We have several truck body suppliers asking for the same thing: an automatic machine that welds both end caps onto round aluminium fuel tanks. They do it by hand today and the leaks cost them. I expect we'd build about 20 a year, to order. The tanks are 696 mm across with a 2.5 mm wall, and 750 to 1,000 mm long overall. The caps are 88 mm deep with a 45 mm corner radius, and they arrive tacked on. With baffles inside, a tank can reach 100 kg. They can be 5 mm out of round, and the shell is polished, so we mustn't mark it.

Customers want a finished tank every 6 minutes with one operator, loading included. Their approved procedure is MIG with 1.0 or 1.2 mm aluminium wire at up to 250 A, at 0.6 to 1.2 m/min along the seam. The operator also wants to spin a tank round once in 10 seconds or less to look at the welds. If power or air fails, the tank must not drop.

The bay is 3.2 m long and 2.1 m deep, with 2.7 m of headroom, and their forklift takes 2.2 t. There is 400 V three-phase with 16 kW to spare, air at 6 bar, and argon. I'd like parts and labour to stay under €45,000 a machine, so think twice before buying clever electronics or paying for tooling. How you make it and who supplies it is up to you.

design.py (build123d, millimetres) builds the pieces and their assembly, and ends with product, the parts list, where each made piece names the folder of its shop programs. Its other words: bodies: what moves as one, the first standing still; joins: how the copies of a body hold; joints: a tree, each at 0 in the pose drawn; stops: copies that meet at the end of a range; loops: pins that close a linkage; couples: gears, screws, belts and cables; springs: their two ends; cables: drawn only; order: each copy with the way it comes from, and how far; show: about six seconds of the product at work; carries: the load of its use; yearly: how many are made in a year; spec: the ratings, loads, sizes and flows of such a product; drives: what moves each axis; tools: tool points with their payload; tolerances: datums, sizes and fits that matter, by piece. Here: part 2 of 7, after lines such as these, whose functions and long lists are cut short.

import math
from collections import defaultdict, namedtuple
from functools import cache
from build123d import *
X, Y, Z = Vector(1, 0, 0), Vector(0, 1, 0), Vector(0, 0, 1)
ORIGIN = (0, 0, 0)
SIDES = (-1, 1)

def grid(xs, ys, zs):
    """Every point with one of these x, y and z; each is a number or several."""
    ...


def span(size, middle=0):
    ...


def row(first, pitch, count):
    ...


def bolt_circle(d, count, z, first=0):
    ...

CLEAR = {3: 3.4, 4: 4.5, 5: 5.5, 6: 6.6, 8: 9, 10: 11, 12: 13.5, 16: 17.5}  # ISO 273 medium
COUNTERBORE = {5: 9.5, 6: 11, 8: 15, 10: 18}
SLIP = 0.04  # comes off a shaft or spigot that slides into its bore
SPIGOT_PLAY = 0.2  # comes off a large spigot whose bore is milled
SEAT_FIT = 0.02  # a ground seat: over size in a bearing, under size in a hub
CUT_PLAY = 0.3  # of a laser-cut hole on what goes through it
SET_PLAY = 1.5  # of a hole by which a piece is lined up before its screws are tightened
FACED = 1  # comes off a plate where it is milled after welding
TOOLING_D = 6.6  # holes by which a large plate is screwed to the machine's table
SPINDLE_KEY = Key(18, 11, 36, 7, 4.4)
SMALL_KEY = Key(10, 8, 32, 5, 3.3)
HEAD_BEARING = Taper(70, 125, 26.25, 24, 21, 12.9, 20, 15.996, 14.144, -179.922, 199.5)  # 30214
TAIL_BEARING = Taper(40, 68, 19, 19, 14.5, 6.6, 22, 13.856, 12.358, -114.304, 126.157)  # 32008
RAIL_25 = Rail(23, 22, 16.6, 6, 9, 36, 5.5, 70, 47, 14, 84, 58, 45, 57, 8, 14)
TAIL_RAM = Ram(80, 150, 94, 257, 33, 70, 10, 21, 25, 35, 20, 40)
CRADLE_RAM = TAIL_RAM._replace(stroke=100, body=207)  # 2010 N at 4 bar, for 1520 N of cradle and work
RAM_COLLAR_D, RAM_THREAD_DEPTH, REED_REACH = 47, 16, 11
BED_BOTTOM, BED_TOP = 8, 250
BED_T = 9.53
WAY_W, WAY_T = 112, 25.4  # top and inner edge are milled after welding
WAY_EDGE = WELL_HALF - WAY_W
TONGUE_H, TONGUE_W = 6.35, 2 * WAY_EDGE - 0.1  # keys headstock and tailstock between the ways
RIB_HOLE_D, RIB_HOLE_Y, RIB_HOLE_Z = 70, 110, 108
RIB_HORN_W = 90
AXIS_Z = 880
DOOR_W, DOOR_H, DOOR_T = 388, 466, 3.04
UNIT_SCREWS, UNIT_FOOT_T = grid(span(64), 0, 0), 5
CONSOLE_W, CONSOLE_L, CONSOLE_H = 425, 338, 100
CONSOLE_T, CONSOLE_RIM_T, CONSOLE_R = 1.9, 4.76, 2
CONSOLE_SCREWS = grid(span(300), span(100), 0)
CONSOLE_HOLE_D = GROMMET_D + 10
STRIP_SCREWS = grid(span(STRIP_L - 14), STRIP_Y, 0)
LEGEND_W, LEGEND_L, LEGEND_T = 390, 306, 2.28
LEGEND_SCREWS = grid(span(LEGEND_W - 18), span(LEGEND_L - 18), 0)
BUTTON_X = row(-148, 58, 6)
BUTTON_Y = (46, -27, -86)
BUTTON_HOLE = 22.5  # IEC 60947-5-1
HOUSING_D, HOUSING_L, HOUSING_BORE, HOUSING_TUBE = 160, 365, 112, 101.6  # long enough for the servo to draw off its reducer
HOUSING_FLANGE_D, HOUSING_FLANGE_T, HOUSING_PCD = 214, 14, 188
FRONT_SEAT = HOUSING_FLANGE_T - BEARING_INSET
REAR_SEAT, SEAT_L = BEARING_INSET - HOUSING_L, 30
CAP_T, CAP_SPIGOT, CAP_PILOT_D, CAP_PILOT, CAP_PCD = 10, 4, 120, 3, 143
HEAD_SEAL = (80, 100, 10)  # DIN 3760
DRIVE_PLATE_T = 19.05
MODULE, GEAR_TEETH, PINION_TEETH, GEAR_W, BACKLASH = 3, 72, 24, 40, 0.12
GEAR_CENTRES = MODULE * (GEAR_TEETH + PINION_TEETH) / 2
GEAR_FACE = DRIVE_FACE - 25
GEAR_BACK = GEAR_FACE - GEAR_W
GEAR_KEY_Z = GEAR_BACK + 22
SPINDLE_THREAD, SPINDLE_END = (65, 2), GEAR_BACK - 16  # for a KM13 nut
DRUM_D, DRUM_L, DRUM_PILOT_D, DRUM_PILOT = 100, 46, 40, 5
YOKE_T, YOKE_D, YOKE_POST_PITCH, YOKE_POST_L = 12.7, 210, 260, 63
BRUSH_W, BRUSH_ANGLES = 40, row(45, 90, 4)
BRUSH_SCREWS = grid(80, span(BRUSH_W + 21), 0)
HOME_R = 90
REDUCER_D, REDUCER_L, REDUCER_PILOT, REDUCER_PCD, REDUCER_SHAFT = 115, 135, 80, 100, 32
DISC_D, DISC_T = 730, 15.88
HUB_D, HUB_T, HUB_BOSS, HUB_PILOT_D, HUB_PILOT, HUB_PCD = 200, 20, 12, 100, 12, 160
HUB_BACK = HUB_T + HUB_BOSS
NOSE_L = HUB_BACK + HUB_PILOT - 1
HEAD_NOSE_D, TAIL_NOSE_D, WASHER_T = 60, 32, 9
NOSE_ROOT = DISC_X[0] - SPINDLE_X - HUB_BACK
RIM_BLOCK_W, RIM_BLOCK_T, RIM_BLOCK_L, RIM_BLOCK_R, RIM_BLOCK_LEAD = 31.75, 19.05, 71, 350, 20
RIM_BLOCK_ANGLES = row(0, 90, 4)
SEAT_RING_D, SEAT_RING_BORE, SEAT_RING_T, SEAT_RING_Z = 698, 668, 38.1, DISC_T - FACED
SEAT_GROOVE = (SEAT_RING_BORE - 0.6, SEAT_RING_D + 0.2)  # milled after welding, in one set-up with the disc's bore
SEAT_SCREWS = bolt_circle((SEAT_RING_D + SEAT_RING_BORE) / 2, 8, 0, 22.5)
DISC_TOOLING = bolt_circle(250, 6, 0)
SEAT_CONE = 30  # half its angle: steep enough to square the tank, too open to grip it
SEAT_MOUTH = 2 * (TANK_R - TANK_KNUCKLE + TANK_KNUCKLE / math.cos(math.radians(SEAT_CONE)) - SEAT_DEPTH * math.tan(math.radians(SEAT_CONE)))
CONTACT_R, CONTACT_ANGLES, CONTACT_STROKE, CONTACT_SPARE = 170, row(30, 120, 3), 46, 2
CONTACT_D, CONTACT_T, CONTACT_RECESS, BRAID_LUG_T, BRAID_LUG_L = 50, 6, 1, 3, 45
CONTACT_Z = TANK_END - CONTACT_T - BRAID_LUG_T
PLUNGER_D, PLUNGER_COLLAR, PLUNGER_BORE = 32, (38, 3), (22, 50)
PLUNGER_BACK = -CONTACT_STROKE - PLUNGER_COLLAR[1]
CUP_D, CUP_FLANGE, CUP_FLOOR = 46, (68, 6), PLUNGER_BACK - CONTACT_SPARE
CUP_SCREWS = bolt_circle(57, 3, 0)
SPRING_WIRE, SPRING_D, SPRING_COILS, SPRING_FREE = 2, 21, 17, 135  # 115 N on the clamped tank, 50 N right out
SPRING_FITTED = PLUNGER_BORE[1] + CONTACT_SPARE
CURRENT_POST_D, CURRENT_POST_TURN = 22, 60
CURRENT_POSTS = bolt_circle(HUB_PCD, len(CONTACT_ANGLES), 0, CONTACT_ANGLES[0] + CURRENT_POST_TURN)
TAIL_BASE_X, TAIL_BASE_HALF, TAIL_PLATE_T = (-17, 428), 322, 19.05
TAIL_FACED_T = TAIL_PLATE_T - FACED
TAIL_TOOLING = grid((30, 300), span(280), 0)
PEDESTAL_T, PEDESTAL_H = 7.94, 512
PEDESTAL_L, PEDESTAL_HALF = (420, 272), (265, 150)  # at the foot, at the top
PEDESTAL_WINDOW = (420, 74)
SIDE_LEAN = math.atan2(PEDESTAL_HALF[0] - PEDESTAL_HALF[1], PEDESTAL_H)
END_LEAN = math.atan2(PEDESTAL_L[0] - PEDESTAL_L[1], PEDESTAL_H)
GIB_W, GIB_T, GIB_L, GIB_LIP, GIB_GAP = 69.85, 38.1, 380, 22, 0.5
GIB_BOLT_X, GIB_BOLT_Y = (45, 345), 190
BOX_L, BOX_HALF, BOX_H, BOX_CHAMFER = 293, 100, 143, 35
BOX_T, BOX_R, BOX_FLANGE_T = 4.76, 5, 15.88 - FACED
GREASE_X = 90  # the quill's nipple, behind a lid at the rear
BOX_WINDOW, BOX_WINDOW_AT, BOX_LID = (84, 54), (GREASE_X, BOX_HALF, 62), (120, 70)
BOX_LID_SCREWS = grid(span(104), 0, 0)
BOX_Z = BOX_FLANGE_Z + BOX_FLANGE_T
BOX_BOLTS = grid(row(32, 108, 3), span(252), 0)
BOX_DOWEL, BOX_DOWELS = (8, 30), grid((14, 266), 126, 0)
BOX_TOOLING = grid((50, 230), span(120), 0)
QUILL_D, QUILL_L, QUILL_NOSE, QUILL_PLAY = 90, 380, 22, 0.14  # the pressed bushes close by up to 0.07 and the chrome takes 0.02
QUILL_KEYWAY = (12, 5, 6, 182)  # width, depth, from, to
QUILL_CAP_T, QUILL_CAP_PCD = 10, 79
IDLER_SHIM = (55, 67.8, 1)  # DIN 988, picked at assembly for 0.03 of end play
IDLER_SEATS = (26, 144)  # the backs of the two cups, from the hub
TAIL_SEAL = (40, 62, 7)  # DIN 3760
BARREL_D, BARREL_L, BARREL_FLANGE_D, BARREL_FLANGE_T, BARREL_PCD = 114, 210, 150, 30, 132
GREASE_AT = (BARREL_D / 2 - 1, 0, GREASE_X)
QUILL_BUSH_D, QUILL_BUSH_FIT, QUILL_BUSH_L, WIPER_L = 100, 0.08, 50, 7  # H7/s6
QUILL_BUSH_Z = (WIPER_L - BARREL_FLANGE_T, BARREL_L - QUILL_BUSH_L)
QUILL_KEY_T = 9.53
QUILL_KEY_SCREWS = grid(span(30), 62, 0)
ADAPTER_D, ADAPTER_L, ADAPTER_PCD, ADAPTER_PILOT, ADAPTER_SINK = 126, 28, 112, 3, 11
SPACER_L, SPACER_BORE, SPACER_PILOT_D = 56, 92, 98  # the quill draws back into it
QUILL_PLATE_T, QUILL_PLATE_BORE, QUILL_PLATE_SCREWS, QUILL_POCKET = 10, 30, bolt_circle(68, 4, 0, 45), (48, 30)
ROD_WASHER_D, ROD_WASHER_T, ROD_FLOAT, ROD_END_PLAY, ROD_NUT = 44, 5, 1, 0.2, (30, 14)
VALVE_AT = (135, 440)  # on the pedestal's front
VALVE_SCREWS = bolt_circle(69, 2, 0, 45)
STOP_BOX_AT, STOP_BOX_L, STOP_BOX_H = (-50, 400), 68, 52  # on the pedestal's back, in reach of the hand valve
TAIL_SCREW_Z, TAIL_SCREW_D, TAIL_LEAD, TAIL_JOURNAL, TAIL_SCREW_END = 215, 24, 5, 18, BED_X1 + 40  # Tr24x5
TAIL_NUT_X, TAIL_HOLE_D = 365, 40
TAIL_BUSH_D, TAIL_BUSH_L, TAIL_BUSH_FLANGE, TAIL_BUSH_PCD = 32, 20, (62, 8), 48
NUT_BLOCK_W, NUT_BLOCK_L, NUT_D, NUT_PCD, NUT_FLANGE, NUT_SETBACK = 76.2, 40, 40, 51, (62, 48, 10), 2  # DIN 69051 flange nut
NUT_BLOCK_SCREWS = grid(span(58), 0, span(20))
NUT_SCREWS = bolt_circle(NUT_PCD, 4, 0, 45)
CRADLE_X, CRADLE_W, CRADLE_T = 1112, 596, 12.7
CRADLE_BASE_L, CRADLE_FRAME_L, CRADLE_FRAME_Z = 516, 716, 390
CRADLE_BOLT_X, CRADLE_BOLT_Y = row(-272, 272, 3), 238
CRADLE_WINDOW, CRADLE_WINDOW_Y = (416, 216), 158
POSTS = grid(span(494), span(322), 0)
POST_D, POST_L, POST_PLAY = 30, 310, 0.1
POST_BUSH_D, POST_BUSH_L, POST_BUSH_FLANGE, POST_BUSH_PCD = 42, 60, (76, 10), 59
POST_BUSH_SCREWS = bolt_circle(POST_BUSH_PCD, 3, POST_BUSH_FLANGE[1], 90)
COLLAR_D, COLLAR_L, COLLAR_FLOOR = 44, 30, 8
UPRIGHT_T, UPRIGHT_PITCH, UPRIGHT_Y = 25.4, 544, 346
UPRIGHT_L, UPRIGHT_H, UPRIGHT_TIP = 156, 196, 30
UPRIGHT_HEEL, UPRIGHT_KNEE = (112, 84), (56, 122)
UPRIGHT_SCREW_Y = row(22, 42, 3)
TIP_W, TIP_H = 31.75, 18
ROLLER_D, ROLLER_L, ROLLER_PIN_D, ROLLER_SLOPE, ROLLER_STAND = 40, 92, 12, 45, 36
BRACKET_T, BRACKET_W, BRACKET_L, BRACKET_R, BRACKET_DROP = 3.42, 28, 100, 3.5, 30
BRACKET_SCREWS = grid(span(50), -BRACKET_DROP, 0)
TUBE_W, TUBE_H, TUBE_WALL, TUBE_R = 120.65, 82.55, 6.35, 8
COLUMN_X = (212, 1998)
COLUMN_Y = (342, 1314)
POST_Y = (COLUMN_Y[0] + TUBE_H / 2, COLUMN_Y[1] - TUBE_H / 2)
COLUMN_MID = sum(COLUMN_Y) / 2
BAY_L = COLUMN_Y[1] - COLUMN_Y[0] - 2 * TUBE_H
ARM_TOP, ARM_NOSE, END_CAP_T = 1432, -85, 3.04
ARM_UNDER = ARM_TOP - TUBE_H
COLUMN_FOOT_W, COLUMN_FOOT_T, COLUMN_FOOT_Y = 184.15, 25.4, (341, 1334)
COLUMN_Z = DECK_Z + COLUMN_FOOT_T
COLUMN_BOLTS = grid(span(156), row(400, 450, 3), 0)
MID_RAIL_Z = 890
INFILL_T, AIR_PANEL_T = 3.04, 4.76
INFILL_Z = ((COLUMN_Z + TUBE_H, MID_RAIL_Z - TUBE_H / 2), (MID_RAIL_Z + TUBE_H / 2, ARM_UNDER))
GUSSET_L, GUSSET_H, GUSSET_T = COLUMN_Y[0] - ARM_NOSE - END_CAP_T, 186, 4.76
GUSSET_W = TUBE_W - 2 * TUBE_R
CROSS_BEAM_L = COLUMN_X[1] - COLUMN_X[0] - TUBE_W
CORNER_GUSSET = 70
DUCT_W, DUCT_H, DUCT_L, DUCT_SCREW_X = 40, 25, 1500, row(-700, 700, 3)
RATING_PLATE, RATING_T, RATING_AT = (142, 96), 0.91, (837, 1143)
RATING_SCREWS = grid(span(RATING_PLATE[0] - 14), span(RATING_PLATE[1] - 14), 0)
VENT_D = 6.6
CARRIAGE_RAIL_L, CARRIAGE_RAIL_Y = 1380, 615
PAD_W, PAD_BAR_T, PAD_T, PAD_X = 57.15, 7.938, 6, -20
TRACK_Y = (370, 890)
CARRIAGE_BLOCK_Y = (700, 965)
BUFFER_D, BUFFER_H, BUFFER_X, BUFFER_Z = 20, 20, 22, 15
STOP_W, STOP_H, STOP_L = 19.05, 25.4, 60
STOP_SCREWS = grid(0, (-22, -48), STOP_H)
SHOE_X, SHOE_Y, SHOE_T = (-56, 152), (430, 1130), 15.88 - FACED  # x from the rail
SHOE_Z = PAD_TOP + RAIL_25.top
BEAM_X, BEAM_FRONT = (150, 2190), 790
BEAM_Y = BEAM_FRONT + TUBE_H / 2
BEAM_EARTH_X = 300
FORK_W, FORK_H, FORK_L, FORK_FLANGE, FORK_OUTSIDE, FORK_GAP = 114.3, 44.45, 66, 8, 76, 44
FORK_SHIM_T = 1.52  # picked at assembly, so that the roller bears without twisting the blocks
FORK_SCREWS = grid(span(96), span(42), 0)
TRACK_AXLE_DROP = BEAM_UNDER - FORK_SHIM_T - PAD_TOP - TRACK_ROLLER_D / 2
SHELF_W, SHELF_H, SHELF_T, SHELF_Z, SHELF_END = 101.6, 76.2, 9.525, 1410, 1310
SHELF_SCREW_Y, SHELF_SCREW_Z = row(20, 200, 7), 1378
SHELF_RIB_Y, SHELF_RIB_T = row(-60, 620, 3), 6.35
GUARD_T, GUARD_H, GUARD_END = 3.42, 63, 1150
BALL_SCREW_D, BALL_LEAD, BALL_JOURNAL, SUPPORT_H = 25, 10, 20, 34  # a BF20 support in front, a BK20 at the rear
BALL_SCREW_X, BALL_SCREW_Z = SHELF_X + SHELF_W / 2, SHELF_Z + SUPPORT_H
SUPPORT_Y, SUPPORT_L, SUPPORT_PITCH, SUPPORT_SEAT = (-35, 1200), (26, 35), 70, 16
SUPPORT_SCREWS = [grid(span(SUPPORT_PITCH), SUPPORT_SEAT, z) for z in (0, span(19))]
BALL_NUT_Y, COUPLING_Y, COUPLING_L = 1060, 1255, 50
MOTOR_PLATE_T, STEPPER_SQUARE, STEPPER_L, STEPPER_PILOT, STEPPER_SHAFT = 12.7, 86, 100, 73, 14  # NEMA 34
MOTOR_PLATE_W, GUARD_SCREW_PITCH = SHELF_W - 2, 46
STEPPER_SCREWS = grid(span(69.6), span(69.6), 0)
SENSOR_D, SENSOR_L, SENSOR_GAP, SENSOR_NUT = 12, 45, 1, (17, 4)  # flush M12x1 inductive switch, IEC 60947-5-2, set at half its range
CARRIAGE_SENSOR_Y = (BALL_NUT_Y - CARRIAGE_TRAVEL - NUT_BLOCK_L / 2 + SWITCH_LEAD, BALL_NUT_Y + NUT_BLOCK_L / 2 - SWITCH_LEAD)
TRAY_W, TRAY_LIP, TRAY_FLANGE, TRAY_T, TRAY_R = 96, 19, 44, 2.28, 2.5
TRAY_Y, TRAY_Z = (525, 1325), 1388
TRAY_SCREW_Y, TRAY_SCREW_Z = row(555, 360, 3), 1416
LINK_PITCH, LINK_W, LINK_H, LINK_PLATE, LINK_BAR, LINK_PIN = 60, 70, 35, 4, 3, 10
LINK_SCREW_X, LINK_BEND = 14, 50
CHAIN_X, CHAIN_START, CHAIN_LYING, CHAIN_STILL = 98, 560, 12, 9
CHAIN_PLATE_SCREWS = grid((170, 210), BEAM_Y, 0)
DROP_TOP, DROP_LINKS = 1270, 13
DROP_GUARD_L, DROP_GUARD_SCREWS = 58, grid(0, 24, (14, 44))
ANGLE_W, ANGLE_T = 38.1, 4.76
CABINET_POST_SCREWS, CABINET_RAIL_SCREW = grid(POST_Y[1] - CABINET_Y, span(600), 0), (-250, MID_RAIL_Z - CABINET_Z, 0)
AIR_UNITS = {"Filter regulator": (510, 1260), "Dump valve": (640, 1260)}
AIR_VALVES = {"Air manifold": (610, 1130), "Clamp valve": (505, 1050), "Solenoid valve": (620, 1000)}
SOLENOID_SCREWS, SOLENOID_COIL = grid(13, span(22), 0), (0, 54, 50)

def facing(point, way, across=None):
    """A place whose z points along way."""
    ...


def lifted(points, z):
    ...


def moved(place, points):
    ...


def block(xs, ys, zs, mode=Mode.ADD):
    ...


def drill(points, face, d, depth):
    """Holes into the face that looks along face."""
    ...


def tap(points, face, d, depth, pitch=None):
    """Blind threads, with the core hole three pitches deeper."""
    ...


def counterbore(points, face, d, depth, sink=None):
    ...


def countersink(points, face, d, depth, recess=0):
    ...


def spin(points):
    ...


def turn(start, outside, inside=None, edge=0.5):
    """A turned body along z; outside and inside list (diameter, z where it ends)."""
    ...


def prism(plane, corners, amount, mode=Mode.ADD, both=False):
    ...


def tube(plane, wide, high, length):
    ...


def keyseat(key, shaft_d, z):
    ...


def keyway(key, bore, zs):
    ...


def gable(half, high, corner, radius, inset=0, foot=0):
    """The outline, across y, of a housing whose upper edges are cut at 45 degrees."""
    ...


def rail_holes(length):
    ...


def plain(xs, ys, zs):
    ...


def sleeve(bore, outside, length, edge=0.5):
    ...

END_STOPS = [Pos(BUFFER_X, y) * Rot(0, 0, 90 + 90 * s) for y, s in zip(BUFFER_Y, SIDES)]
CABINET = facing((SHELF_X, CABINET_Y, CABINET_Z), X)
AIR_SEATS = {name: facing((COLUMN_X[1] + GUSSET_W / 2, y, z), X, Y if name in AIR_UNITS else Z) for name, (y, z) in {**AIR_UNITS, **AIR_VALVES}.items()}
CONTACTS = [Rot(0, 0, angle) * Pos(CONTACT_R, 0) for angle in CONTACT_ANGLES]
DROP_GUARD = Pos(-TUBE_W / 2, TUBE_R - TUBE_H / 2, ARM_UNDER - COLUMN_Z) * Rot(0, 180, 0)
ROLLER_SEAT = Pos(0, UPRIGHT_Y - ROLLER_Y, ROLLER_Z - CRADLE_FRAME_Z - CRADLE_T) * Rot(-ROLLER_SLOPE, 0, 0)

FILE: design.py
def make_console_pan():
    """Floor and both long sides; the two cheeks close it."""
    high, inner = CONSOLE_H - CONSOLE_RIM_T, CONSOLE_W - 2 * CONSOLE_T
    with BuildPart() as pan:
        with BuildSketch(Plane.YZ) as section:
            Rectangle(CONSOLE_L, high, align=(Align.CENTER, Align.MIN))
            with Locations((0, CONSOLE_T)):
                Rectangle(CONSOLE_L - 2 * CONSOLE_T, high, align=(Align.CENTER, Align.MIN), mode=Mode.SUBTRACT)
            fillet(section.vertices().group_by(Axis.Y)[1], CONSOLE_R)
            fillet(section.vertices().group_by(Axis.Y)[0], CONSOLE_R + CONSOLE_T)
        extrude(amount=inner / 2, both=True)
        drill([ORIGIN], -Z, CONSOLE_HOLE_D, CONSOLE_T)
        drill(CONSOLE_SCREWS, -Z, CLEAR[6], CONSOLE_T)
        drill(STRIP_SCREWS, -Z, 5 + SET_PLAY, CONSOLE_T)
    return pan.part


def make_console_cheek():
    with BuildPart() as cheek:
        with BuildSketch(Plane.YZ) as outline:
            Rectangle(CONSOLE_L, CONSOLE_H - CONSOLE_RIM_T, align=(Align.CENTER, Align.MIN))
            fillet(outline.vertices().group_by(Axis.Y)[0], CONSOLE_R + CONSOLE_T)
        extrude(amount=CONSOLE_T / 2, both=True)
    return cheek.part


def make_console_rim():
    with BuildPart() as rim:
        with BuildSketch():
            Rectangle(CONSOLE_W, CONSOLE_L)
            RectangleRounded(LEGEND_W - 34, LEGEND_L - 34, 10, mode=Mode.SUBTRACT)
        extrude(amount=-CONSOLE_RIM_T)
        drill(LEGEND_SCREWS, Z, 4, CONSOLE_RIM_T)
    return rim.part


def make_legend_plate():
    with BuildPart() as plate:
        with BuildSketch():
            RectangleRounded(LEGEND_W, LEGEND_L, 3)
        extrude(amount=-LEGEND_T)
        drill(grid(BUTTON_X, BUTTON_Y, 0), Z, BUTTON_HOLE, LEGEND_T)
        drill(LEGEND_SCREWS, Z, CLEAR[4], LEGEND_T)
    return plate.part


def make_spindle_housing():
    cup, rear, front = HEAD_BEARING.outside, REAR_SEAT + HEAD_BEARING.width, FRONT_SEAT - HEAD_BEARING.width
    with BuildPart() as housing:
        turn(-HOUSING_L, [(HOUSING_D - SPIGOT_PLAY, 0), (HOUSING_FLANGE_D, HOUSING_FLANGE_T)],
             [(cup, rear), (HOUSING_BORE, rear + SEAT_L), (HOUSING_TUBE, front - SEAT_L), (HOUSING_BORE, front), (cup, HOUSING_FLANGE_T)], 1)
        drill(bolt_circle(HOUSING_PCD, 6, HOUSING_FLANGE_T, 30), Z, CLEAR[12], HOUSING_FLANGE_T)
        tap(bolt_circle(CAP_PCD, 6, HOUSING_FLANGE_T), Z, 8, 18)
        tap(bolt_circle(CAP_PCD, 6, -HOUSING_L), -Z, 8, 18)
    return housing.part


def make_bearing_cap():
    top = CAP_T + CAP_PILOT
    with BuildPart() as cap:
        turn(-CAP_SPIGOT, [(HEAD_BEARING.outside - SLIP, 0), (HOUSING_D - 1, CAP_T), (CAP_PILOT_D - 0.12, top)],
             [(HEAD_SEAL[1] - 10, top - HEAD_SEAL[2]), (HEAD_SEAL[1], top)])
        drill(bolt_circle(CAP_PCD, 6, CAP_T), Z, CLEAR[8], CAP_T)
    return cap.part


def make_spindle():
    seat, tip, tail = HEAD_BEARING.bore, NOSE_ROOT + NOSE_L, SPINDLE_END - DRUM_PILOT
    with BuildPart() as shaft:
        turn(tail, [(DRUM_PILOT_D - SLIP, SPINDLE_END), (SPINDLE_THREAD[0], GEAR_BACK - 2), (SPINDLE_THREAD[0] - 3, GEAR_BACK + 2),
                    (seat - SEAT_FIT, REAR_SEAT), (seat + SEAT_FIT, REAR_SEAT + SEAT_L), (seat - SEAT_FIT, FRONT_SEAT - SEAT_L), (seat + SEAT_FIT, FRONT_SEAT),
                    (HEAD_SEAL[0], NOSE_ROOT), (HEAD_NOSE_D - SEAT_FIT, tip)], edge=1)
        keyseat(SPINDLE_KEY, seat, GEAR_KEY_Z)
        keyseat(SPINDLE_KEY, HEAD_NOSE_D, NOSE_ROOT + NOSE_L / 2)
        tap([(0, 0, tip)], Z, 12, 26)
        tap([(0, 0, tail)], -Z, 12, 26)
    return shaft.part


def make_seal_sleeve():
    return sleeve(HEAD_BEARING.bore + SLIP, HEAD_SEAL[0], REAR_SEAT - GEAR_FACE, 1)


def gear_blank(teeth, bore):
    return sleeve(bore, MODULE * (teeth + 2), GEAR_W)


def cut_teeth(teeth):
    """Involute gaps of 20 degrees; a tooth stands on +x."""
    pitch_r, pressure = MODULE * teeth / 2, math.radians(20)
    base_r, root_r, out_r = pitch_r * math.cos(pressure), pitch_r - 1.25 * MODULE, pitch_r + 1.1 * MODULE

    def flank(r):
        roll = math.acos(min(base_r / r, 1))
        half = (math.pi * MODULE / 2 + BACKLASH) / (2 * pitch_r) + math.tan(roll) - roll - math.tan(pressure) + pressure
        return (r * math.cos(half), r * math.sin(half))

    low = max(base_r, root_r)
    curve = [flank(low + (out_r - low) * k / 5) for k in range(6)]
    with BuildSketch() as gap:
        with BuildLine():
            for side in SIDES:
                Spline(*[(x, side * y) for x, y in curve])
            foot = [flank(root_r)] + [curve[0]] * (low > root_r)
            Polyline(*foot[::-1], *[(x, -y) for x, y in foot])
            Polyline(curve[-1], (out_r + 1, 0), (curve[-1][0], -curve[-1][1]))
        make_face()
    with BuildSketch() as gaps:
        with PolarLocations(0, teeth, 180 / teeth):
            add(gap.sketch)
    extrude(gaps.sketch, amount=GEAR_W, dir=Z, mode=Mode.SUBTRACT)


def make_spindle_gear():
    with BuildPart() as gear:
        add(gear_blank(GEAR_TEETH, HEAD_BEARING.bore))
        cut_teeth(GEAR_TEETH)
        keyway(SPINDLE_KEY, HEAD_BEARING.bore, (0, GEAR_W))
        drill([(-HOME_R, 0, GEAR_W)], Z, 14, GEAR_W)  # the home switch sees this hole
    return gear.part


def make_pinion():
    with BuildPart() as gear:
        add(gear_blank(PINION_TEETH, REDUCER_SHAFT))
        cut_teeth(PINION_TEETH)
        keyway(SMALL_KEY, REDUCER_SHAFT, (0, GEAR_W))
    return gear.part


def make_drive_plate():
    reducer = Pos(0, -GEAR_CENTRES)
    with BuildPart() as plate:
        with BuildSketch() as outline:
            with Locations((0, 10 - GEAR_CENTRES / 2)):
                Rectangle(HOUSING_D + 10, GEAR_CENTRES + HOUSING_D - 6)
            Rectangle(YOKE_POST_PITCH + 36, 50)
            fillet(outline.vertices(), 15)
        extrude(amount=-DRIVE_PLATE_T)
        drill([ORIGIN], Z, CAP_PILOT_D, DRIVE_PLATE_T)
        drill([reducer.position], Z, REDUCER_PILOT, DRIVE_PLATE_T)
        counterbore(bolt_circle(CAP_PCD, 6, -DRIVE_PLATE_T), -Z, 8, DRIVE_PLATE_T)
        counterbore(moved(reducer, bolt_circle(REDUCER_PCD, 4, -DRIVE_PLATE_T, 45)), -Z, 10, DRIVE_PLATE_T)
        drill(grid(span(YOKE_POST_PITCH), 0, 0), Z, 8, DRIVE_PLATE_T)
        drill([(-HOME_R, 0, 0)], Z, SENSOR_D, DRIVE_PLATE_T)
    return plate.part


def make_current_drum():
    with BuildPart() as drum:
        turn(0, [(DRUM_D, DRUM_L)], [(DRUM_PILOT_D, DRUM_PILOT + 1), (CLEAR[12], DRUM_L)])
    return drum.part


def make_yoke_post():
    return sleeve(CLEAR[8], 22, YOKE_POST_L)


def make_brush_yoke():
    """Insulates the brushes from the frame."""
    with BuildPart() as yoke:
        with BuildSketch() as outline:
            Circle(YOKE_D / 2)
            SlotCenterToCenter(YOKE_POST_PITCH, 40)
            fillet(outline.vertices().filter_by(lambda v: abs(math.hypot(v.X, v.Y) - YOKE_D / 2) < 0.1), 10)
        extrude(amount=YOKE_T)
        drill([ORIGIN], -Z, DRUM_D + 8, YOKE_T)
        drill(grid(span(YOKE_POST_PITCH), 0, 0), -Z, CLEAR[8], YOKE_T)
        drill([p for angle in BRUSH_ANGLES for p in moved(Rot(0, 0, angle), BRUSH_SCREWS)], -Z, 5, YOKE_T)
    return yoke.part


# ================================================================ fixtures
def hub(bore, key):
    with BuildPart() as flange:
        turn(-HUB_BACK, [(bore + 32, -HUB_T), (HUB_D, 0), (HUB_PILOT_D - SPIGOT_PLAY, HUB_PILOT)], [(bore, HUB_PILOT)])
        keyway(key, bore, (-HUB_BACK, HUB_PILOT))
        drill(bolt_circle(HUB_PCD, 6, 0), Z, 12, HUB_T)
    return flange.part


def make_head_hub():
    """Left bare: it passes the welding current from the three posts to the spindle's shoulder."""
    with BuildPart() as flange:
        add(hub(HEAD_NOSE_D, SPINDLE_KEY))
        drill(CURRENT_POSTS, Z, 6, HUB_T)
    return flange.part


def make_tail_hub():
    return hub(TAIL_NOSE_D, SMALL_KEY)


def end_washer(d):
    with BuildPart() as washer:
        turn(0, [(d, WASHER_T)])
        countersink([(0, 0, WASHER_T)], Z, 12, WASHER_T)
    return washer.part


def make_large_end_washer():
    return end_washer(HEAD_NOSE_D + 15)


def make_small_end_washer():
    return end_washer(TAIL_NOSE_D + 14)


def make_fixture_disc():
    with BuildPart() as disc:
        with BuildSketch():
            Circle(DISC_D / 2)
            with PolarLocations(RIM_BLOCK_R, len(RIM_BLOCK_ANGLES)):
                Rectangle(RIM_BLOCK_T, RIM_BLOCK_W + CUT_PLAY, align=(Align.MIN, Align.CENTER), mode=Mode.SUBTRACT)
        extrude(amount=DISC_T)
        with BuildSketch(Plane.XY.offset(DISC_T)):
            Circle(SEAT_GROOVE[1] / 2)
            Circle(SEAT_GROOVE[0] / 2, mode=Mode.SUBTRACT)
        extrude(amount=-FACED, mode=Mode.SUBTRACT)
        drill([ORIGIN], -Z, HUB_PILOT_D, DISC_T)
        drill(DISC_TOOLING, -Z, TOOLING_D, DISC_T)
        countersink(SEAT_SCREWS, -Z, 5, DISC_T)
        countersink(bolt_circle(HUB_PCD, 6, DISC_T), Z, 12, DISC_T)
    return disc.part


def make_head_disc():
    with BuildPart() as disc:
        add(make_fixture_disc())
        drill([at.position for at in CONTACTS], -Z, PLUNGER_D, DISC_T)
        drill([p for at in CONTACTS for p in moved(at, CUP_SCREWS)], -Z, 5, DISC_T)
        drill(CURRENT_POSTS, -Z, CURRENT_POST_D + 2, DISC_T)
    return disc.part


def make_seat_ring():
    """Its cone centres and squares the cap's knuckle. It insulates, so the welding current finds no way through the bearings."""
    bore, rim, mouth = SEAT_RING_BORE / 2, SEAT_RING_D / 2, SEAT_MOUTH / 2
    with BuildPart() as ring:
        spin([(bore, 0), (rim, 0), (rim, SEAT_RING_T), (mouth, SEAT_RING_T), (bore, SEAT_RING_T - (mouth - bore) / math.tan(math.radians(SEAT_CONE)))])
        tap(SEAT_SCREWS, -Z, 5, 17)
    return ring.part


def make_plunger_cup():
    with BuildPart() as cup:
        turn(CUP_FLOOR - 4, [(CUP_D, -CUP_FLANGE[1]), (CUP_FLANGE[0], 0)], [(0, CUP_FLOOR), (PLUNGER_COLLAR[0] + 0.3, 0)])
        drill(CUP_SCREWS, Z, CLEAR[5], CUP_FLANGE[1])
    return cup.part


def make_plunger():
    with BuildPart() as plunger:
        turn(PLUNGER_BACK, [(PLUNGER_COLLAR[0], -CONTACT_STROKE), (PLUNGER_D - 0.15, CONTACT_Z)], [(PLUNGER_BORE[0], PLUNGER_BACK + PLUNGER_BORE[1]), (0, CONTACT_Z)])
        tap([(0, 0, CONTACT_Z)], Z, 6, 10)
    return plunger.part


def make_plunger_spring():
    return sleeve(SPRING_D - 2 * SPRING_WIRE, SPRING_D, SPRING_FITTED, 0)


def make_contact_shoe():
    with BuildPart() as shoe:
        turn(0, [(CONTACT_D, CONTACT_T)])
        countersink([(0, 0, CONTACT_T)], Z, 6, CONTACT_T, CONTACT_RECESS)
    return shoe.part


def make_current_post():
    return sleeve(CLEAR[6], CURRENT_POST_D, CONTACT_Z)


def make_rim_block():
    with BuildPart() as finger:
        block((0, RIM_BLOCK_T), span(RIM_BLOCK_W), (0, RIM_BLOCK_L))
        prism(Plane.XZ, [(0, RIM_BLOCK_L - RIM_BLOCK_T * math.tan(math.radians(RIM_BLOCK_LEAD))), (RIM_BLOCK_T, RIM_BLOCK_L), (0, RIM_BLOCK_L)], RIM_BLOCK_W, Mode.SUBTRACT, True)  # the cap's knuckle rides in over the inner edge
    return finger.part


# ================================================================ tailstock
def make_tail_base():
    """Its two soles and its tongue are milled after welding."""
    thick = TAIL_PLATE_T + TONGUE_H
    with BuildPart() as plate:
        block(TAIL_BASE_X, span(2 * TAIL_BASE_HALF), (-TAIL_PLATE_T, 0))
        for side in SIDES:
            block(TAIL_BASE_X, (side * (RIB_HORN_W / 2 + 5), side * TONGUE_W / 2), (-thick, 0))
        drill(grid(GIB_BOLT_X, span(2 * GIB_BOLT_Y), 0), Z, CLEAR[16], thick)
        drill([(TAIL_NUT_X + z, x, 0) for x, _, z in NUT_BLOCK_SCREWS], Z, CLEAR[8], thick)
        drill([(TAIL_NUT_X, -RIB_HOLE_Y, 0)], Z, TAIL_HOLE_D, thick)
        drill(TAIL_TOOLING, Z, TOOLING_D, thick)
    return plate.part


def make_pedestal_rear():
    slant, toe = PEDESTAL_H / math.cos(SIDE_LEAN), PEDESTAL_T * math.tan(SIDE_LEAN)
    with BuildPart() as plate:
        prism(Plane.XY, [(0, toe), (PEDESTAL_L[0], toe), (PEDESTAL_L[1], slant), (0, slant)], -PEDESTAL_T)
    return plate.part


def make_pedestal_front():
    with BuildPart() as plate:
        add(make_pedestal_rear())
        drill(moved(Pos(*VALVE_AT), VALVE_SCREWS), Z, 5, PEDESTAL_T)
    return plate.part


def pedestal_end(lean):
    """Stands between the leaning sides; a spanner reaches the gib bolts through its window."""
    slant, toe = PEDESTAL_H / math.cos(lean), PEDESTAL_T * math.tan(lean)
    low, top = (PEDESTAL_HALF[0] - PEDESTAL_T / math.cos(SIDE_LEAN) - v * math.cos(lean) * math.tan(SIDE_LEAN) for v in (toe, slant))
    with BuildPart() as plate:
        prism(Plane.XY, [(-low, toe), (low, toe), (top, slant), (-top, slant)], -PEDESTAL_T)
        block(span(PEDESTAL_WINDOW[0]), (0, toe + PEDESTAL_WINDOW[1] / math.cos(lean)), (-PEDESTAL_T, 0), Mode.SUBTRACT)
    return plate.part


def make_pedestal_face():
    return pedestal_end(0)


def make_pedestal_back():
    with BuildPart() as plate:
        add(pedestal_end(END_LEAN))
        drill(moved(Pos(*STOP_BOX_AT), UNIT_SCREWS), Z, 5, PEDESTAL_T)
    return plate.part


def make_pedestal_top():
    with BuildPart() as plate:
        block((0, BOX_L - 12), span(2 * PEDESTAL_HALF[1]), (-TAIL_FACED_T, 0))
        drill(BOX_BOLTS, Z, 12, TAIL_FACED_T)
        drill(BOX_DOWELS, Z, BOX_DOWEL[0], TAIL_FACED_T)
        drill(BOX_TOOLING, Z, TOOLING_D, TAIL_FACED_T)
    return plate.part


def make_gib():
    inner = WAY_EDGE + GIB_LIP - GIB_W - GIB_BOLT_Y
    with BuildPart() as gib:
        block(span(GIB_L), (inner, inner + GIB_W), (-GIB_T, 0))
        block(span(GIB_L), (WAY_EDGE - GIB_BOLT_Y - 1, inner + GIB_W), (TONGUE_H + GIB_GAP - WAY_T, 0), Mode.SUBTRACT)
        drill(grid(span(GIB_BOLT_X[1] - GIB_BOLT_X[0]), 0, 0), Z, 16, GIB_T)
    return gib.part


def nut_block(reach, high):
    """Carries a flanged nut along z; its foot lies at y = reach."""
    with BuildPart() as holder:
        block(span(NUT_BLOCK_W), (reach - high, reach), span(NUT_BLOCK_L))
        drill([(0, 0, NUT_BLOCK_L / 2)], Z, NUT_D, NUT_BLOCK_L)
        tap(lifted(NUT_SCREWS, NUT_BLOCK_L / 2), Z, 6, 12)
        tap([(x, reach, z) for x, _, z in NUT_BLOCK_SCREWS], Y, 8, 19)
    return holder.part


def make_tail_nut_block():
    return nut_block(BED_TOP - TAIL_SCREW_Z, 63.5)


def make_screw_bush():
    with BuildPart() as bush:
        turn(-TAIL_BUSH_L, [(TAIL_BUSH_D, 0), TAIL_BUSH_FLANGE], [(TAIL_JOURNAL, TAIL_BUSH_FLANGE[1])])
        drill(bolt_circle(TAIL_BUSH_PCD, 4, TAIL_BUSH_FLANGE[1], 45), Z, CLEAR[6], TAIL_BUSH_FLANGE[1])
    return bush.part


def make_tail_box_flange():
    with BuildPart() as plate:
        block((FACED, BOX_L - FACED), span(2 * PEDESTAL_HALF[1]), (-BOX_FLANGE_T, 0))
        drill(BOX_BOLTS, Z, CLEAR[12], BOX_FLANGE_T)
        drill(BOX_DOWELS, Z, BOX_DOWEL[0], BOX_FLANGE_T)
        drill(BOX_TOOLING, Z, TOOLING_D, BOX_FLANGE_T)
    return plate.part


def tail_box_end(bore, screws):
    """Both ends are faced, and bored in line, after welding."""
    with BuildPart() as wall:
        extrude(gable(BOX_HALF, BOX_H, BOX_CHAMFER, BOX_R + BOX_T), amount=TAIL_FACED_T)
        face = facing((TAIL_FACED_T, 0, AXIS_Z - BOX_Z), X)
        drill([face.position], X, bore, TAIL_FACED_T)
        drill(moved(face, screws), X, 8, TAIL_FACED_T)
    return wall.part


def make_tail_box_front():
    return tail_box_end(BARREL_D, bolt_circle(BARREL_PCD, 4, 0, 45))


def make_tail_box_back():
    return tail_box_end(SPACER_PILOT_D, bolt_circle(ADAPTER_PCD, 4, 0))


def make_tail_box_cover():
    with BuildPart() as cover:
        extrude(gable(BOX_HALF, BOX_H, BOX_CHAMFER, BOX_R + BOX_T), amount=BOX_L - 2 * TAIL_FACED_T)
        extrude(gable(BOX_HALF, BOX_H, BOX_CHAMFER, BOX_R + BOX_T, BOX_T), amount=BOX_L, mode=Mode.SUBTRACT)
        window = Pos(-TAIL_FACED_T, 0) * facing(BOX_WINDOW_AT, Y)
        with BuildSketch(Plane(window)):
            RectangleRounded(*BOX_WINDOW, 8)
        extrude(amount=-BOX_T, mode=Mode.SUBTRACT)
        drill(moved(window, BOX_LID_SCREWS), Y, 4, BOX_T)
    return cover.part


def make_tail_box_lid():
    with BuildPart() as lid:
        with BuildSketch():
            RectangleRounded(*BOX_LID, 8)
        extrude(amount=DOOR_T)
        drill(BOX_LID_SCREWS, -Z, CLEAR[4], DOOR_T)
    return lid.part


def make_quill_barrel():
    with BuildPart() as barrel:
        turn(-BARREL_FLANGE_T, [(BARREL_FLANGE_D, 0), (BARREL_D - SPIGOT_PLAY, BARREL_L)],
             [(QUILL_BUSH_D, QUILL_BUSH_Z[0] + QUILL_BUSH_L), (QUILL_D + 3, QUILL_BUSH_Z[1]), (QUILL_BUSH_D, BARREL_L)], 1)  # grease lies between the bushes
        drill([(BARREL_D / 2, 0, GREASE_X)], X, COUNTERBORE[6], BARREL_D / 2 - GREASE_AT[0])
        drill([GREASE_AT], X, 6, (BARREL_D - QUILL_D) / 2)
        drill(bolt_circle(BARREL_PCD, 4, -BARREL_FLANGE_T, 45), -Z, CLEAR[8], BARREL_FLANGE_T)
        tap(lifted(QUILL_KEY_SCREWS, -BARREL_FLANGE_T), -Z, 6, 8)
    return barrel.part


def make_quill_bush():
    return sleeve(QUILL_D, QUILL_BUSH_D + QUILL_BUSH_FIT, QUILL_BUSH_L, 1)


def make_quill():
    wide, deep, start, end = QUILL_KEYWAY
    floor = IDLER_SEATS[1] - QUILL_NOSE
    with BuildPart() as quill:
        turn(0, [(QUILL_D - QUILL_PLAY, QUILL_L)], [(TAIL_BEARING.outside, floor), (TAIL_BEARING.outside - 10, floor + 4), (0, QUILL_L)], 1)
        drill([(0, 0, QUILL_L)], Z, *QUILL_POCKET)
        chamfer(quill.faces().sort_by(Axis.Z)[-1].inner_wires()[0].edges(), 1)
        with BuildSketch(Plane.XZ.offset(deep - QUILL_D / 2)):
            with Locations((0, (start + end) / 2)):
                SlotOverall(end - start, wide, rotation=90)
        extrude(amount=-deep, mode=Mode.SUBTRACT)
        tap(bolt_circle(QUILL_CAP_PCD, 6, 0), -Z, 5, 12)
        tap(lifted(QUILL_PLATE_SCREWS, QUILL_L), Z, 8, 18)
    return quill.part


def make_quill_plate():
    with BuildPart() as plate:
        turn(0, [(QUILL_D - 2, QUILL_PLATE_T)], [(QUILL_PLATE_BORE, QUILL_PLATE_T)])
        drill(QUILL_PLATE_SCREWS, -Z, CLEAR[8], QUILL_PLATE_T)
    return plate.part


def make_rod_washer():
    return sleeve(TAIL_RAM.thread + 0.2, ROD_WASHER_D, ROD_WASHER_T, 0.3)


def make_rod_collar():
    length = QUILL_PLATE_T + ROD_END_PLAY
    with BuildPart() as collar:
        turn(0, [(QUILL_PLATE_BORE - 2 * ROD_FLOAT, length), (ROD_WASHER_D, length + ROD_WASHER_T)], [(TAIL_RAM.thread + 0.2, length + ROD_WASHER_T)])
    return collar.part


def make_quill_key():
    wide, deep = QUILL_KEYWAY[:2]
    with BuildPart() as key:
        block(span(50), (QUILL_BUSH_D / 2 + 1, BARREL_FLANGE_D / 2 - 2), (0, QUILL_KEY_T))
        block(span(wide - CUT_PLAY), (QUILL_D / 2 - deep + 0.5, BARREL_D / 2), (0, QUILL_KEY_T))
        drill(QUILL_KEY_SCREWS, -Z, CLEAR[6], QUILL_KEY_T)
    return key.part


def make_quill_cap():
    spigot = IDLER_SEATS[0] - IDLER_SHIM[2] - QUILL_NOSE
    with BuildPart() as cap:
        turn(-QUILL_CAP_T, [(QUILL_D - 0.5, 0), (TAIL_BEARING.outside - SLIP, spigot)], [(TAIL_SEAL[1], TAIL_SEAL[2] - QUILL_CAP_T), (TAIL_SEAL[1] - 4, spigot)])
        drill(bolt_circle(QUILL_CAP_PCD, 6, -QUILL_CAP_T), -Z, CLEAR[5], QUILL_CAP_T)
    return cap.part


def make_idler_shaft():
    seat = TAIL_BEARING.bore + SEAT_FIT
    with BuildPart() as shaft:
        turn(-NOSE_L, [(TAIL_NOSE_D - SEAT_FIT, 0), (seat, IDLER_SEATS[0] + TAIL_BEARING.width), (TAIL_BEARING.bore + 7, IDLER_SEATS[1] - TAIL_BEARING.width), (seat, IDLER_SEATS[1])])
        keyseat(SMALL_KEY, TAIL_NOSE_D, -NOSE_L / 2)
        tap([(0, 0, -NOSE_L)], -Z, 12, 26)
    return shaft.part


def make_cylinder_spacer():
    with BuildPart() as spacer:
        turn(-4, [(SPACER_PILOT_D - SLIP, 0), (ADAPTER_D, SPACER_L)], [(SPACER_BORE, SPACER_L)])
        drill(bolt_circle(ADAPTER_PCD, 4, SPACER_L), Z, CLEAR[8], SPACER_L)
    return spacer.part


def make_cylinder_adapter():
    with BuildPart() as adapter:
        turn(-ADAPTER_PILOT, [(SPACER_BORE - SLIP, 0), (ADAPTER_D, ADAPTER_L)], [(RAM_COLLAR_D, ADAPTER_L)])
        counterbore(grid(span(TAIL_RAM.pattern), span(TAIL_RAM.pattern), -ADAPTER_PILOT), -Z, TAIL_RAM.screw, ADAPTER_PILOT + ADAPTER_L, ADAPTER_PILOT + ADAPTER_SINK)
        drill(bolt_circle(ADAPTER_PCD, 4, ADAPTER_L), Z, CLEAR[8], ADAPTER_L)
    return adapter.part

# ================================================================ cradle
def make_cradle_base():
    with BuildPart() as plate:
        block(span(CRADLE_W), span(CRADLE_BASE_L), (-CRADLE_T, 0))
        drill(grid(CRADLE_BOLT_X, span(2 * CRADLE_BOLT_Y), 0), Z, CLEAR[10], CRADLE_T)
        drill(POSTS, Z, POST_BUSH_D + SET_PLAY, CRADLE_T)
        drill([p for post in POSTS for p in moved(Pos(post), lifted(POST_BUSH_SCREWS, 0))], Z, 6, CRADLE_T)
        drill([ORIGIN], Z, RAM_COLLAR_D + CUT_PLAY, CRADLE_T)
        drill(grid(span(CRADLE_RAM.pattern), span(CRADLE_RAM.pattern), 0), Z, CLEAR[CRADLE_RAM.screw], CRADLE_T)
    return plate.part


def make_post_bush():
    with BuildPart() as bush:
        turn(-POST_BUSH_L, [(POST_BUSH_D, 0), POST_BUSH_FLANGE], [(POST_D, POST_BUSH_FLANGE[1])])
        drill(POST_BUSH_SCREWS, Z, 6 + SET_PLAY, POST_BUSH_FLANGE[1])
    return bush.part


def make_cradle_post():
    with BuildPart() as post:
        turn(-POST_L, [(POST_D - POST_PLAY, 0)], edge=1)
        tap([ORIGIN], Z, 12, 22)
    return post.part


def make_post_collar():
    with BuildPart() as collar:
        turn(-COLLAR_L, [(COLLAR_D, 0)], [(POST_D, -COLLAR_FLOOR), (CLEAR[12], 0)])
    return collar.part


def make_push_rod():
    length = CRADLE_FRAME_Z - BED_TOP - CRADLE_RAM.shoulder
    with BuildPart() as rod:
        turn(-length, [(POST_D, 0)])
        tap([ORIGIN], Z, 12, 22)
        tap([(0, 0, -length)], -Z, CRADLE_RAM.thread, CRADLE_RAM.nose + 3, 1.5)
    return rod.part


def make_cradle_frame():
    with BuildPart() as plate:
        with BuildSketch():
            RectangleRounded(CRADLE_W, CRADLE_FRAME_L, 3)
            with GridLocations(1, 2 * CRADLE_WINDOW_Y, 1, 2):
                RectangleRounded(*CRADLE_WINDOW, 6, mode=Mode.SUBTRACT)
        extrude(amount=CRADLE_T)
        countersink(lifted(POSTS + [ORIGIN], CRADLE_T), Z, 12, CRADLE_T)
        drill(grid(span(UPRIGHT_PITCH), [s * (UPRIGHT_Y - y) for s in SIDES for y in UPRIGHT_SCREW_Y], 0), -Z, CLEAR[8], CRADLE_T)
    return plate.part


def make_upright():
    with BuildPart() as plate:
        with BuildSketch(Plane.YZ):
            with BuildLine():
                Polyline((UPRIGHT_TIP, UPRIGHT_H), (0, UPRIGHT_H), (0, 0), (UPRIGHT_L, 0), (UPRIGHT_L, UPRIGHT_HEEL[1]), UPRIGHT_HEEL)
                ThreePointArc(UPRIGHT_HEEL, UPRIGHT_KNEE, (UPRIGHT_TIP, UPRIGHT_H))
            make_face()
        extrude(amount=UPRIGHT_T / 2, both=True)
        tap(grid(0, UPRIGHT_SCREW_Y, 0), -Z, 8, 16)
        tap([(0, UPRIGHT_TIP / 2, UPRIGHT_H)], Z, 6, 12)
        drill(moved(ROLLER_SEAT * facing((UPRIGHT_T / 2, 0, 0), X), BRACKET_SCREWS), X, 6, UPRIGHT_T)
    return plate.part


def make_tip_pad():
    with BuildPart() as pad:
        block(span(TIP_W), span(TIP_W), (0, TIP_H))
        counterbore([(0, 0, TIP_H)], Z, 6, TIP_H)
    return pad.part


def make_roller_bracket():
    high = ROLLER_STAND + BRACKET_W / 2
    with BuildPart() as bracket:
        with BuildSketch(Plane.XZ) as section:
            Rectangle(BRACKET_L, high, align=(Align.CENTER, Align.MIN))
            with Locations((0, BRACKET_T)):
                Rectangle(BRACKET_L - 2 * BRACKET_T, high, align=(Align.CENTER, Align.MIN), mode=Mode.SUBTRACT)
            fillet(section.vertices().group_by(Axis.Y)[1], BRACKET_R)
            fillet(section.vertices().group_by(Axis.Y)[0], BRACKET_R + BRACKET_T)
        extrude(amount=BRACKET_W + BRACKET_DROP, both=True)
        half, heel = BRACKET_W / 2, -BRACKET_W / 2 - BRACKET_DROP
        prism(Plane.YZ, [(heel, 0), (half, 0), (half, high), (-half, high), (heel, 18)], BRACKET_L, Mode.INTERSECT, True)
        fillet(bracket.edges().filter_by(Axis.X).group_by(Axis.Z)[-1], 10)
        drill([(BRACKET_L / 2, 0, ROLLER_STAND)], X, ROLLER_PIN_D + CUT_PLAY, BRACKET_L)
        drill(BRACKET_SCREWS, -Z, CLEAR[6], BRACKET_T)
    return bracket.part


def make_cradle_roller():
    return sleeve(ROLLER_PIN_D + CUT_PLAY, ROLLER_D, ROLLER_L, 1)


# ================================================================ portal
def make_column_foot():
    with BuildPart() as foot:
        block(span(COLUMN_FOOT_W), [y - COLUMN_MID for y in COLUMN_FOOT_Y], (-COLUMN_FOOT_T, 0))
        drill(moved(Pos(0, -COLUMN_MID), COLUMN_BOLTS), Z, 14.5, COLUMN_FOOT_T)
    return foot.part


def make_column_post():
    with BuildPart() as post:
        tube(Plane.XY, TUBE_W, TUBE_H, ARM_UNDER - COLUMN_Z)
        drill([(0, TUBE_H / 2, 2 * TUBE_H)], Y, VENT_D, TUBE_WALL)
    return post.part


def make_chain_post():
    with BuildPart() as post:
        add(make_column_post())
        drill(grid(-TUBE_W / 2, -LINK_SCREW_X, [DROP_TOP - LINK_PITCH * (k + 0.5) - COLUMN_Z for k in (0, DROP_LINKS - 1)]), -X, 5, TUBE_WALL)
        drill(moved(DROP_GUARD, DROP_GUARD_SCREWS), -X, 5, TUBE_WALL)
    return post.part


def make_cabinet_post():
    with BuildPart() as post:
        add(make_column_post())
        drill(moved(Pos(-COLUMN_X[1], -POST_Y[1], -COLUMN_Z) * CABINET, CABINET_POST_SCREWS), X, 8, TUBE_WALL)
    return post.part


def make_drop_guard():
    with BuildPart() as guard:
        angle_bar(DROP_GUARD_L)
        drill(DROP_GUARD_SCREWS, -X, CLEAR[5], ANGLE_T)
    return guard.part


def make_column_rail():
    with BuildPart() as rail:
        tube(Plane.XZ.offset(-BAY_L / 2), TUBE_W, TUBE_H, BAY_L)
        drill([(TUBE_W / 2, 0, 0)], X, VENT_D, TUBE_WALL)
    return rail.part


def make_cabinet_rail():
    with BuildPart() as rail:
        add(make_column_rail())
        drill(moved(Pos(-COLUMN_X[1], -COLUMN_MID, -MID_RAIL_Z) * CABINET, [CABINET_RAIL_SCREW]), X, 8, TUBE_WALL)
    return rail.part


def arm_tube():
    """The top rail runs on past the front post as the arm; z = 0 is its top, y = 0 lies over the spindle."""
    tube(Plane((0, COLUMN_Y[1] - END_CAP_T, -TUBE_H / 2), X, -Y), TUBE_W, TUBE_H, COLUMN_Y[1] - ARM_NOSE - 2 * END_CAP_T)
    drill([(0, COLUMN_MID, -TUBE_H), (0, COLUMN_Y[0] - TUBE_H, -TUBE_H)], -Z, VENT_D, TUBE_WALL)


def make_left_arm():
    with BuildPart() as arm:
        arm_tube()
        drill(grid(-TUBE_W / 2, TRAY_SCREW_Y, TRAY_SCREW_Z - ARM_TOP), -X, 6, TUBE_WALL)
    return arm.part


def pad_screws():
    """Of the rail and its two stops; tapped through pad and arm together."""
    return grid(0, [CARRIAGE_RAIL_Y + y for y in rail_holes(CARRIAGE_RAIL_L)], 0) + [p for stop in END_STOPS for p in moved(stop, lifted(STOP_SCREWS, 0))]


def make_rail_pad():
    along = span(CARRIAGE_RAIL_L, CARRIAGE_RAIL_Y)
    with BuildPart() as pad:
        block((PAD_X, PAD_X + PAD_W), along, (0, PAD_T))
        block((PAD_X, -RAIL_25.width / 2), along, (0, PAD_BAR_T))  # the rail lies against this shoulder
        drill(pad_screws(), -Z, 6, PAD_T)
    return pad.part


def make_roller_track():
    return plain(span(PAD_W), TRACK_Y, (0, PAD_T))


def make_right_arm():
    with BuildPart() as arm:
        arm_tube()
        drill(pad_screws(), Z, 6, TUBE_WALL)
        drill(grid(TUBE_W / 2, SHELF_SCREW_Y, SHELF_SCREW_Z - ARM_TOP), X, 6, TUBE_WALL)
    return arm.part


def make_stop_block():
    with BuildPart() as stop:
        block(span(STOP_W), (-STOP_L, 0), (0, STOP_H))
        drill(STOP_SCREWS, Z, CLEAR[6], STOP_H)
        tap([(0, 0, BUFFER_Z)], Y, 6, 10)
    return stop.part


def make_tube_cap():
    with BuildPart() as cap:
        with BuildSketch():
            RectangleRounded(TUBE_W, TUBE_H, TUBE_R)
        extrude(amount=END_CAP_T)
    return cap.part


def make_gusset_cheek():
    with BuildPart() as cheek:
        prism(Plane.YZ, [(0, 0), (-GUSSET_L, 0), (-GUSSET_L, -6), (0, -6 - GUSSET_H)], GUSSET_T / 2, both=True)
    return cheek.part


def make_gusset_strap():
    length = math.hypot(GUSSET_L, GUSSET_H) - GUSSET_T * GUSSET_H / GUSSET_L
    return plain(span(GUSSET_W - 2 * GUSSET_T), (0, length), (0, GUSSET_T))


def make_lower_infill():
    return plain(span(INFILL_T), span(BAY_L), (0, INFILL_Z[0][1] - INFILL_Z[0][0]))


def make_upper_infill():
    """Carries the air units."""
    own = Pos((AIR_PANEL_T - GUSSET_W) / 2 - COLUMN_X[1], -COLUMN_MID, -INFILL_Z[1][0])
    with BuildPart() as panel:
        block(span(AIR_PANEL_T), span(BAY_L), (0, INFILL_Z[1][1] - INFILL_Z[1][0]))
        drill([p for name in AIR_UNITS for p in moved(own * AIR_SEATS[name], UNIT_SCREWS)], X, 5, AIR_PANEL_T)
        drill([p for name in AIR_VALVES for p in moved(own * AIR_SEATS[name], SOLENOID_SCREWS)], X, 4, AIR_PANEL_T)
    return panel.part


def make_rating_infill():
    with BuildPart() as panel:
        block(span(INFILL_T), span(BAY_L), (0, INFILL_Z[1][1] - INFILL_Z[1][0]))
        drill(moved(facing((INFILL_T / 2, RATING_AT[0] - COLUMN_MID, RATING_AT[1] - INFILL_Z[1][0]), X), RATING_SCREWS), X, 3, INFILL_T)
    return panel.part


def make_rating_plate():
    with BuildPart() as plate:
        with BuildSketch():
            RectangleRounded(*RATING_PLATE, 3)
        extrude(amount=RATING_T)
        drill(RATING_SCREWS, -Z, 3.6, RATING_T)
    return plate.part


def make_cross_beam():
    with BuildPart() as beam:
        tube(Plane.YZ.offset(-CROSS_BEAM_L / 2), TUBE_H, TUBE_H, CROSS_BEAM_L)
        drill(grid(DUCT_SCREW_X, 0, -TUBE_H / 2), -Z, 5, TUBE_WALL)
    return beam.part


def make_corner_gusset():
    with BuildPart() as gusset:
        prism(Plane.XZ, [(0, 0), (CORNER_GUSSET, 0), (CORNER_GUSSET, -8), (8, -CORNER_GUSSET), (0, -CORNER_GUSSET)], BED_T / 2, both=True)
    return gusset.part


def make_screw_shelf():
    with BuildPart() as shelf:
        block((0, SHELF_W), (ARM_NOSE, SHELF_END), (-SHELF_T, 0))
        block((0, SHELF_T), (ARM_NOSE, SHELF_END), (-SHELF_H, 0))
        drill(grid(0, SHELF_SCREW_Y, SHELF_SCREW_Z - SHELF_Z), -X, 6 + SET_PLAY, SHELF_T)
        drill([(SHELF_W / 2 + x, y + z, 0) for y, holes in zip(SUPPORT_Y, SUPPORT_SCREWS) for x, _, z in holes], Z, 8, SHELF_T)
    return shelf.part


def make_shelf_rib():
    return plain((SHELF_T, SHELF_W), span(SHELF_RIB_T), (-SHELF_H, -SHELF_T))


def make_screw_guard():
    with BuildPart() as guard:
        block((0, GUARD_T), (ARM_NOSE, GUARD_END), (-SHELF_T, GUARD_H - SHELF_T))
        drill(grid(0, CARRIAGE_SENSOR_Y, SUPPORT_H), -X, SENSOR_D, GUARD_T)
    return guard.part


def make_motor_plate():
    with BuildPart() as plate:
        with BuildSketch():
            RectangleRounded(MOTOR_PLATE_W, MOTOR_PLATE_W, 5)
        extrude(amount=-MOTOR_PLATE_T)
        drill([ORIGIN], Z, STEPPER_PILOT + CUT_PLAY, MOTOR_PLATE_T)
        drill(STEPPER_SCREWS, Z, 6, MOTOR_PLATE_T)
        tap(grid(span(GUARD_SCREW_PITCH), -MOTOR_PLATE_W / 2, -MOTOR_PLATE_T / 2), -Y, 5, 10)
    return plate.part


def make_coupling_guard():
    """z = 0 is the top of the motor plate"""
    inner, outer, low = SHELF_W / 2 - 0.5, SHELF_W / 2 - 0.5 + CONSOLE_T, [z - BALL_SCREW_Z - MOTOR_PLATE_W / 2 for z in (ARM_TOP + 2, SHELF_Z + 1)]
    with BuildPart() as guard:
        with BuildSketch(Plane.XZ) as section:
            Polygon((-outer, low[0]), (-inner, low[0]), (-inner, 0), (inner, 0), (inner, low[1]), (outer, low[1]), (outer, CONSOLE_T), (-outer, CONSOLE_T), align=None)
            fillet(section.vertices().group_by(Axis.Y)[-2], CONSOLE_R)
            fillet(section.vertices().group_by(Axis.Y)[-1], CONSOLE_R + CONSOLE_T)
        extrude(amount=SHELF_END + MOTOR_PLATE_T - SUPPORT_Y[1], dir=-Y)
        drill(grid(span(GUARD_SCREW_PITCH), -MOTOR_PLATE_T / 2, 0), -Z, CLEAR[5], CONSOLE_T)
    return guard.part


def make_chain_tray():
    with BuildPart() as tray:
        with BuildSketch(Plane.XZ) as section:
            Polygon((0, 0), (0, TRAY_FLANGE), (-TRAY_T, TRAY_FLANGE), (-TRAY_T, TRAY_T), (TRAY_T - TRAY_W, TRAY_T), (TRAY_T - TRAY_W, TRAY_LIP), (-TRAY_W, TRAY_LIP), (-TRAY_W, 0), align=None)
            fillet(section.vertices().group_by(Axis.Y)[1], TRAY_R)
            fillet(section.vertices().group_by(Axis.Y)[0], TRAY_R + TRAY_T)
        extrude(amount=TRAY_Y[1] - TRAY_Y[0], dir=Y)
        drill(grid(0, [y - TRAY_Y[0] for y in TRAY_SCREW_Y], TRAY_SCREW_Z - TRAY_Z), X, CLEAR[6], TRAY_T)
        drill(grid(CHAIN_X - LINK_SCREW_X - COLUMN_X[0] + TUBE_W / 2, row(CHAIN_START + LINK_PITCH / 2 - TRAY_Y[0], LINK_PITCH, 2), 0), -Z, CLEAR[5], TRAY_T)
    return tray.part


# ================================================================ carriage
def make_carriage_beam():
    with BuildPart() as beam:
        tube(Plane.YZ.offset(END_CAP_T), TUBE_H, TUBE_W, BEAM_X[1] - BEAM_X[0] - 2 * END_CAP_T)
        drill(moved(Pos(COLUMN_X[0] - BEAM_X[0], 0, -TUBE_W / 2), FORK_SCREWS), -Z, 6, TUBE_WALL)
        drill(moved(Pos(-BEAM_X[0], -BEAM_Y, TUBE_W / 2), CHAIN_PLATE_SCREWS), Z, 6, TUBE_WALL)
        drill([(BEAM_EARTH_X - BEAM_X[0], TUBE_H / 2, 0)], Y, 6, TUBE_WALL)
    return beam.part


def make_carriage_shoe():
    with BuildPart() as shoe:
        block(SHOE_X, [y - BEAM_Y for y in SHOE_Y], (0, SHOE_T))
        for y in CARRIAGE_BLOCK_Y:
            drill(grid(span(RAIL_25.across), span(RAIL_25.along, y - BEAM_Y), 0), -Z, CLEAR[8], SHOE_T)
        drill([(BALL_SCREW_X - COLUMN_X[1] + x, BALL_NUT_Y - BEAM_Y + z, 0) for x, _, z in NUT_BLOCK_SCREWS], -Z, CLEAR[8], SHOE_T)
    return shoe.part


def make_ball_nut_block():
    return nut_block(SHOE_Z - BALL_SCREW_Z, 57.15)


def make_roller_fork():
    with BuildPart() as fork:
        block(span(FORK_W), span(FORK_L), (-FORK_FLANGE, 0))
        block(span(FORK_OUTSIDE), span(FORK_L), (-FORK_H, 0))
        block(span(FORK_GAP), span(FORK_L), (-FORK_H, -FORK_FLANGE), Mode.SUBTRACT)
        drill(FORK_SCREWS, Z, CLEAR[6], FORK_FLANGE)
        drill([(FORK_OUTSIDE / 2, 0, -TRACK_AXLE_DROP)], X, ROLLER_PIN_D, FORK_OUTSIDE / 2)
        drill([(-FORK_OUTSIDE / 2, 0, -TRACK_AXLE_DROP)], -X, 10, FORK_OUTSIDE / 2)
    return fork.part


def make_fork_shim():
    with BuildPart() as shim:
        block(span(FORK_W), span(FORK_L), (0, FORK_SHIM_T))
        drill(FORK_SCREWS, -Z, 6 + SET_PLAY, FORK_SHIM_T)
    return shim.part
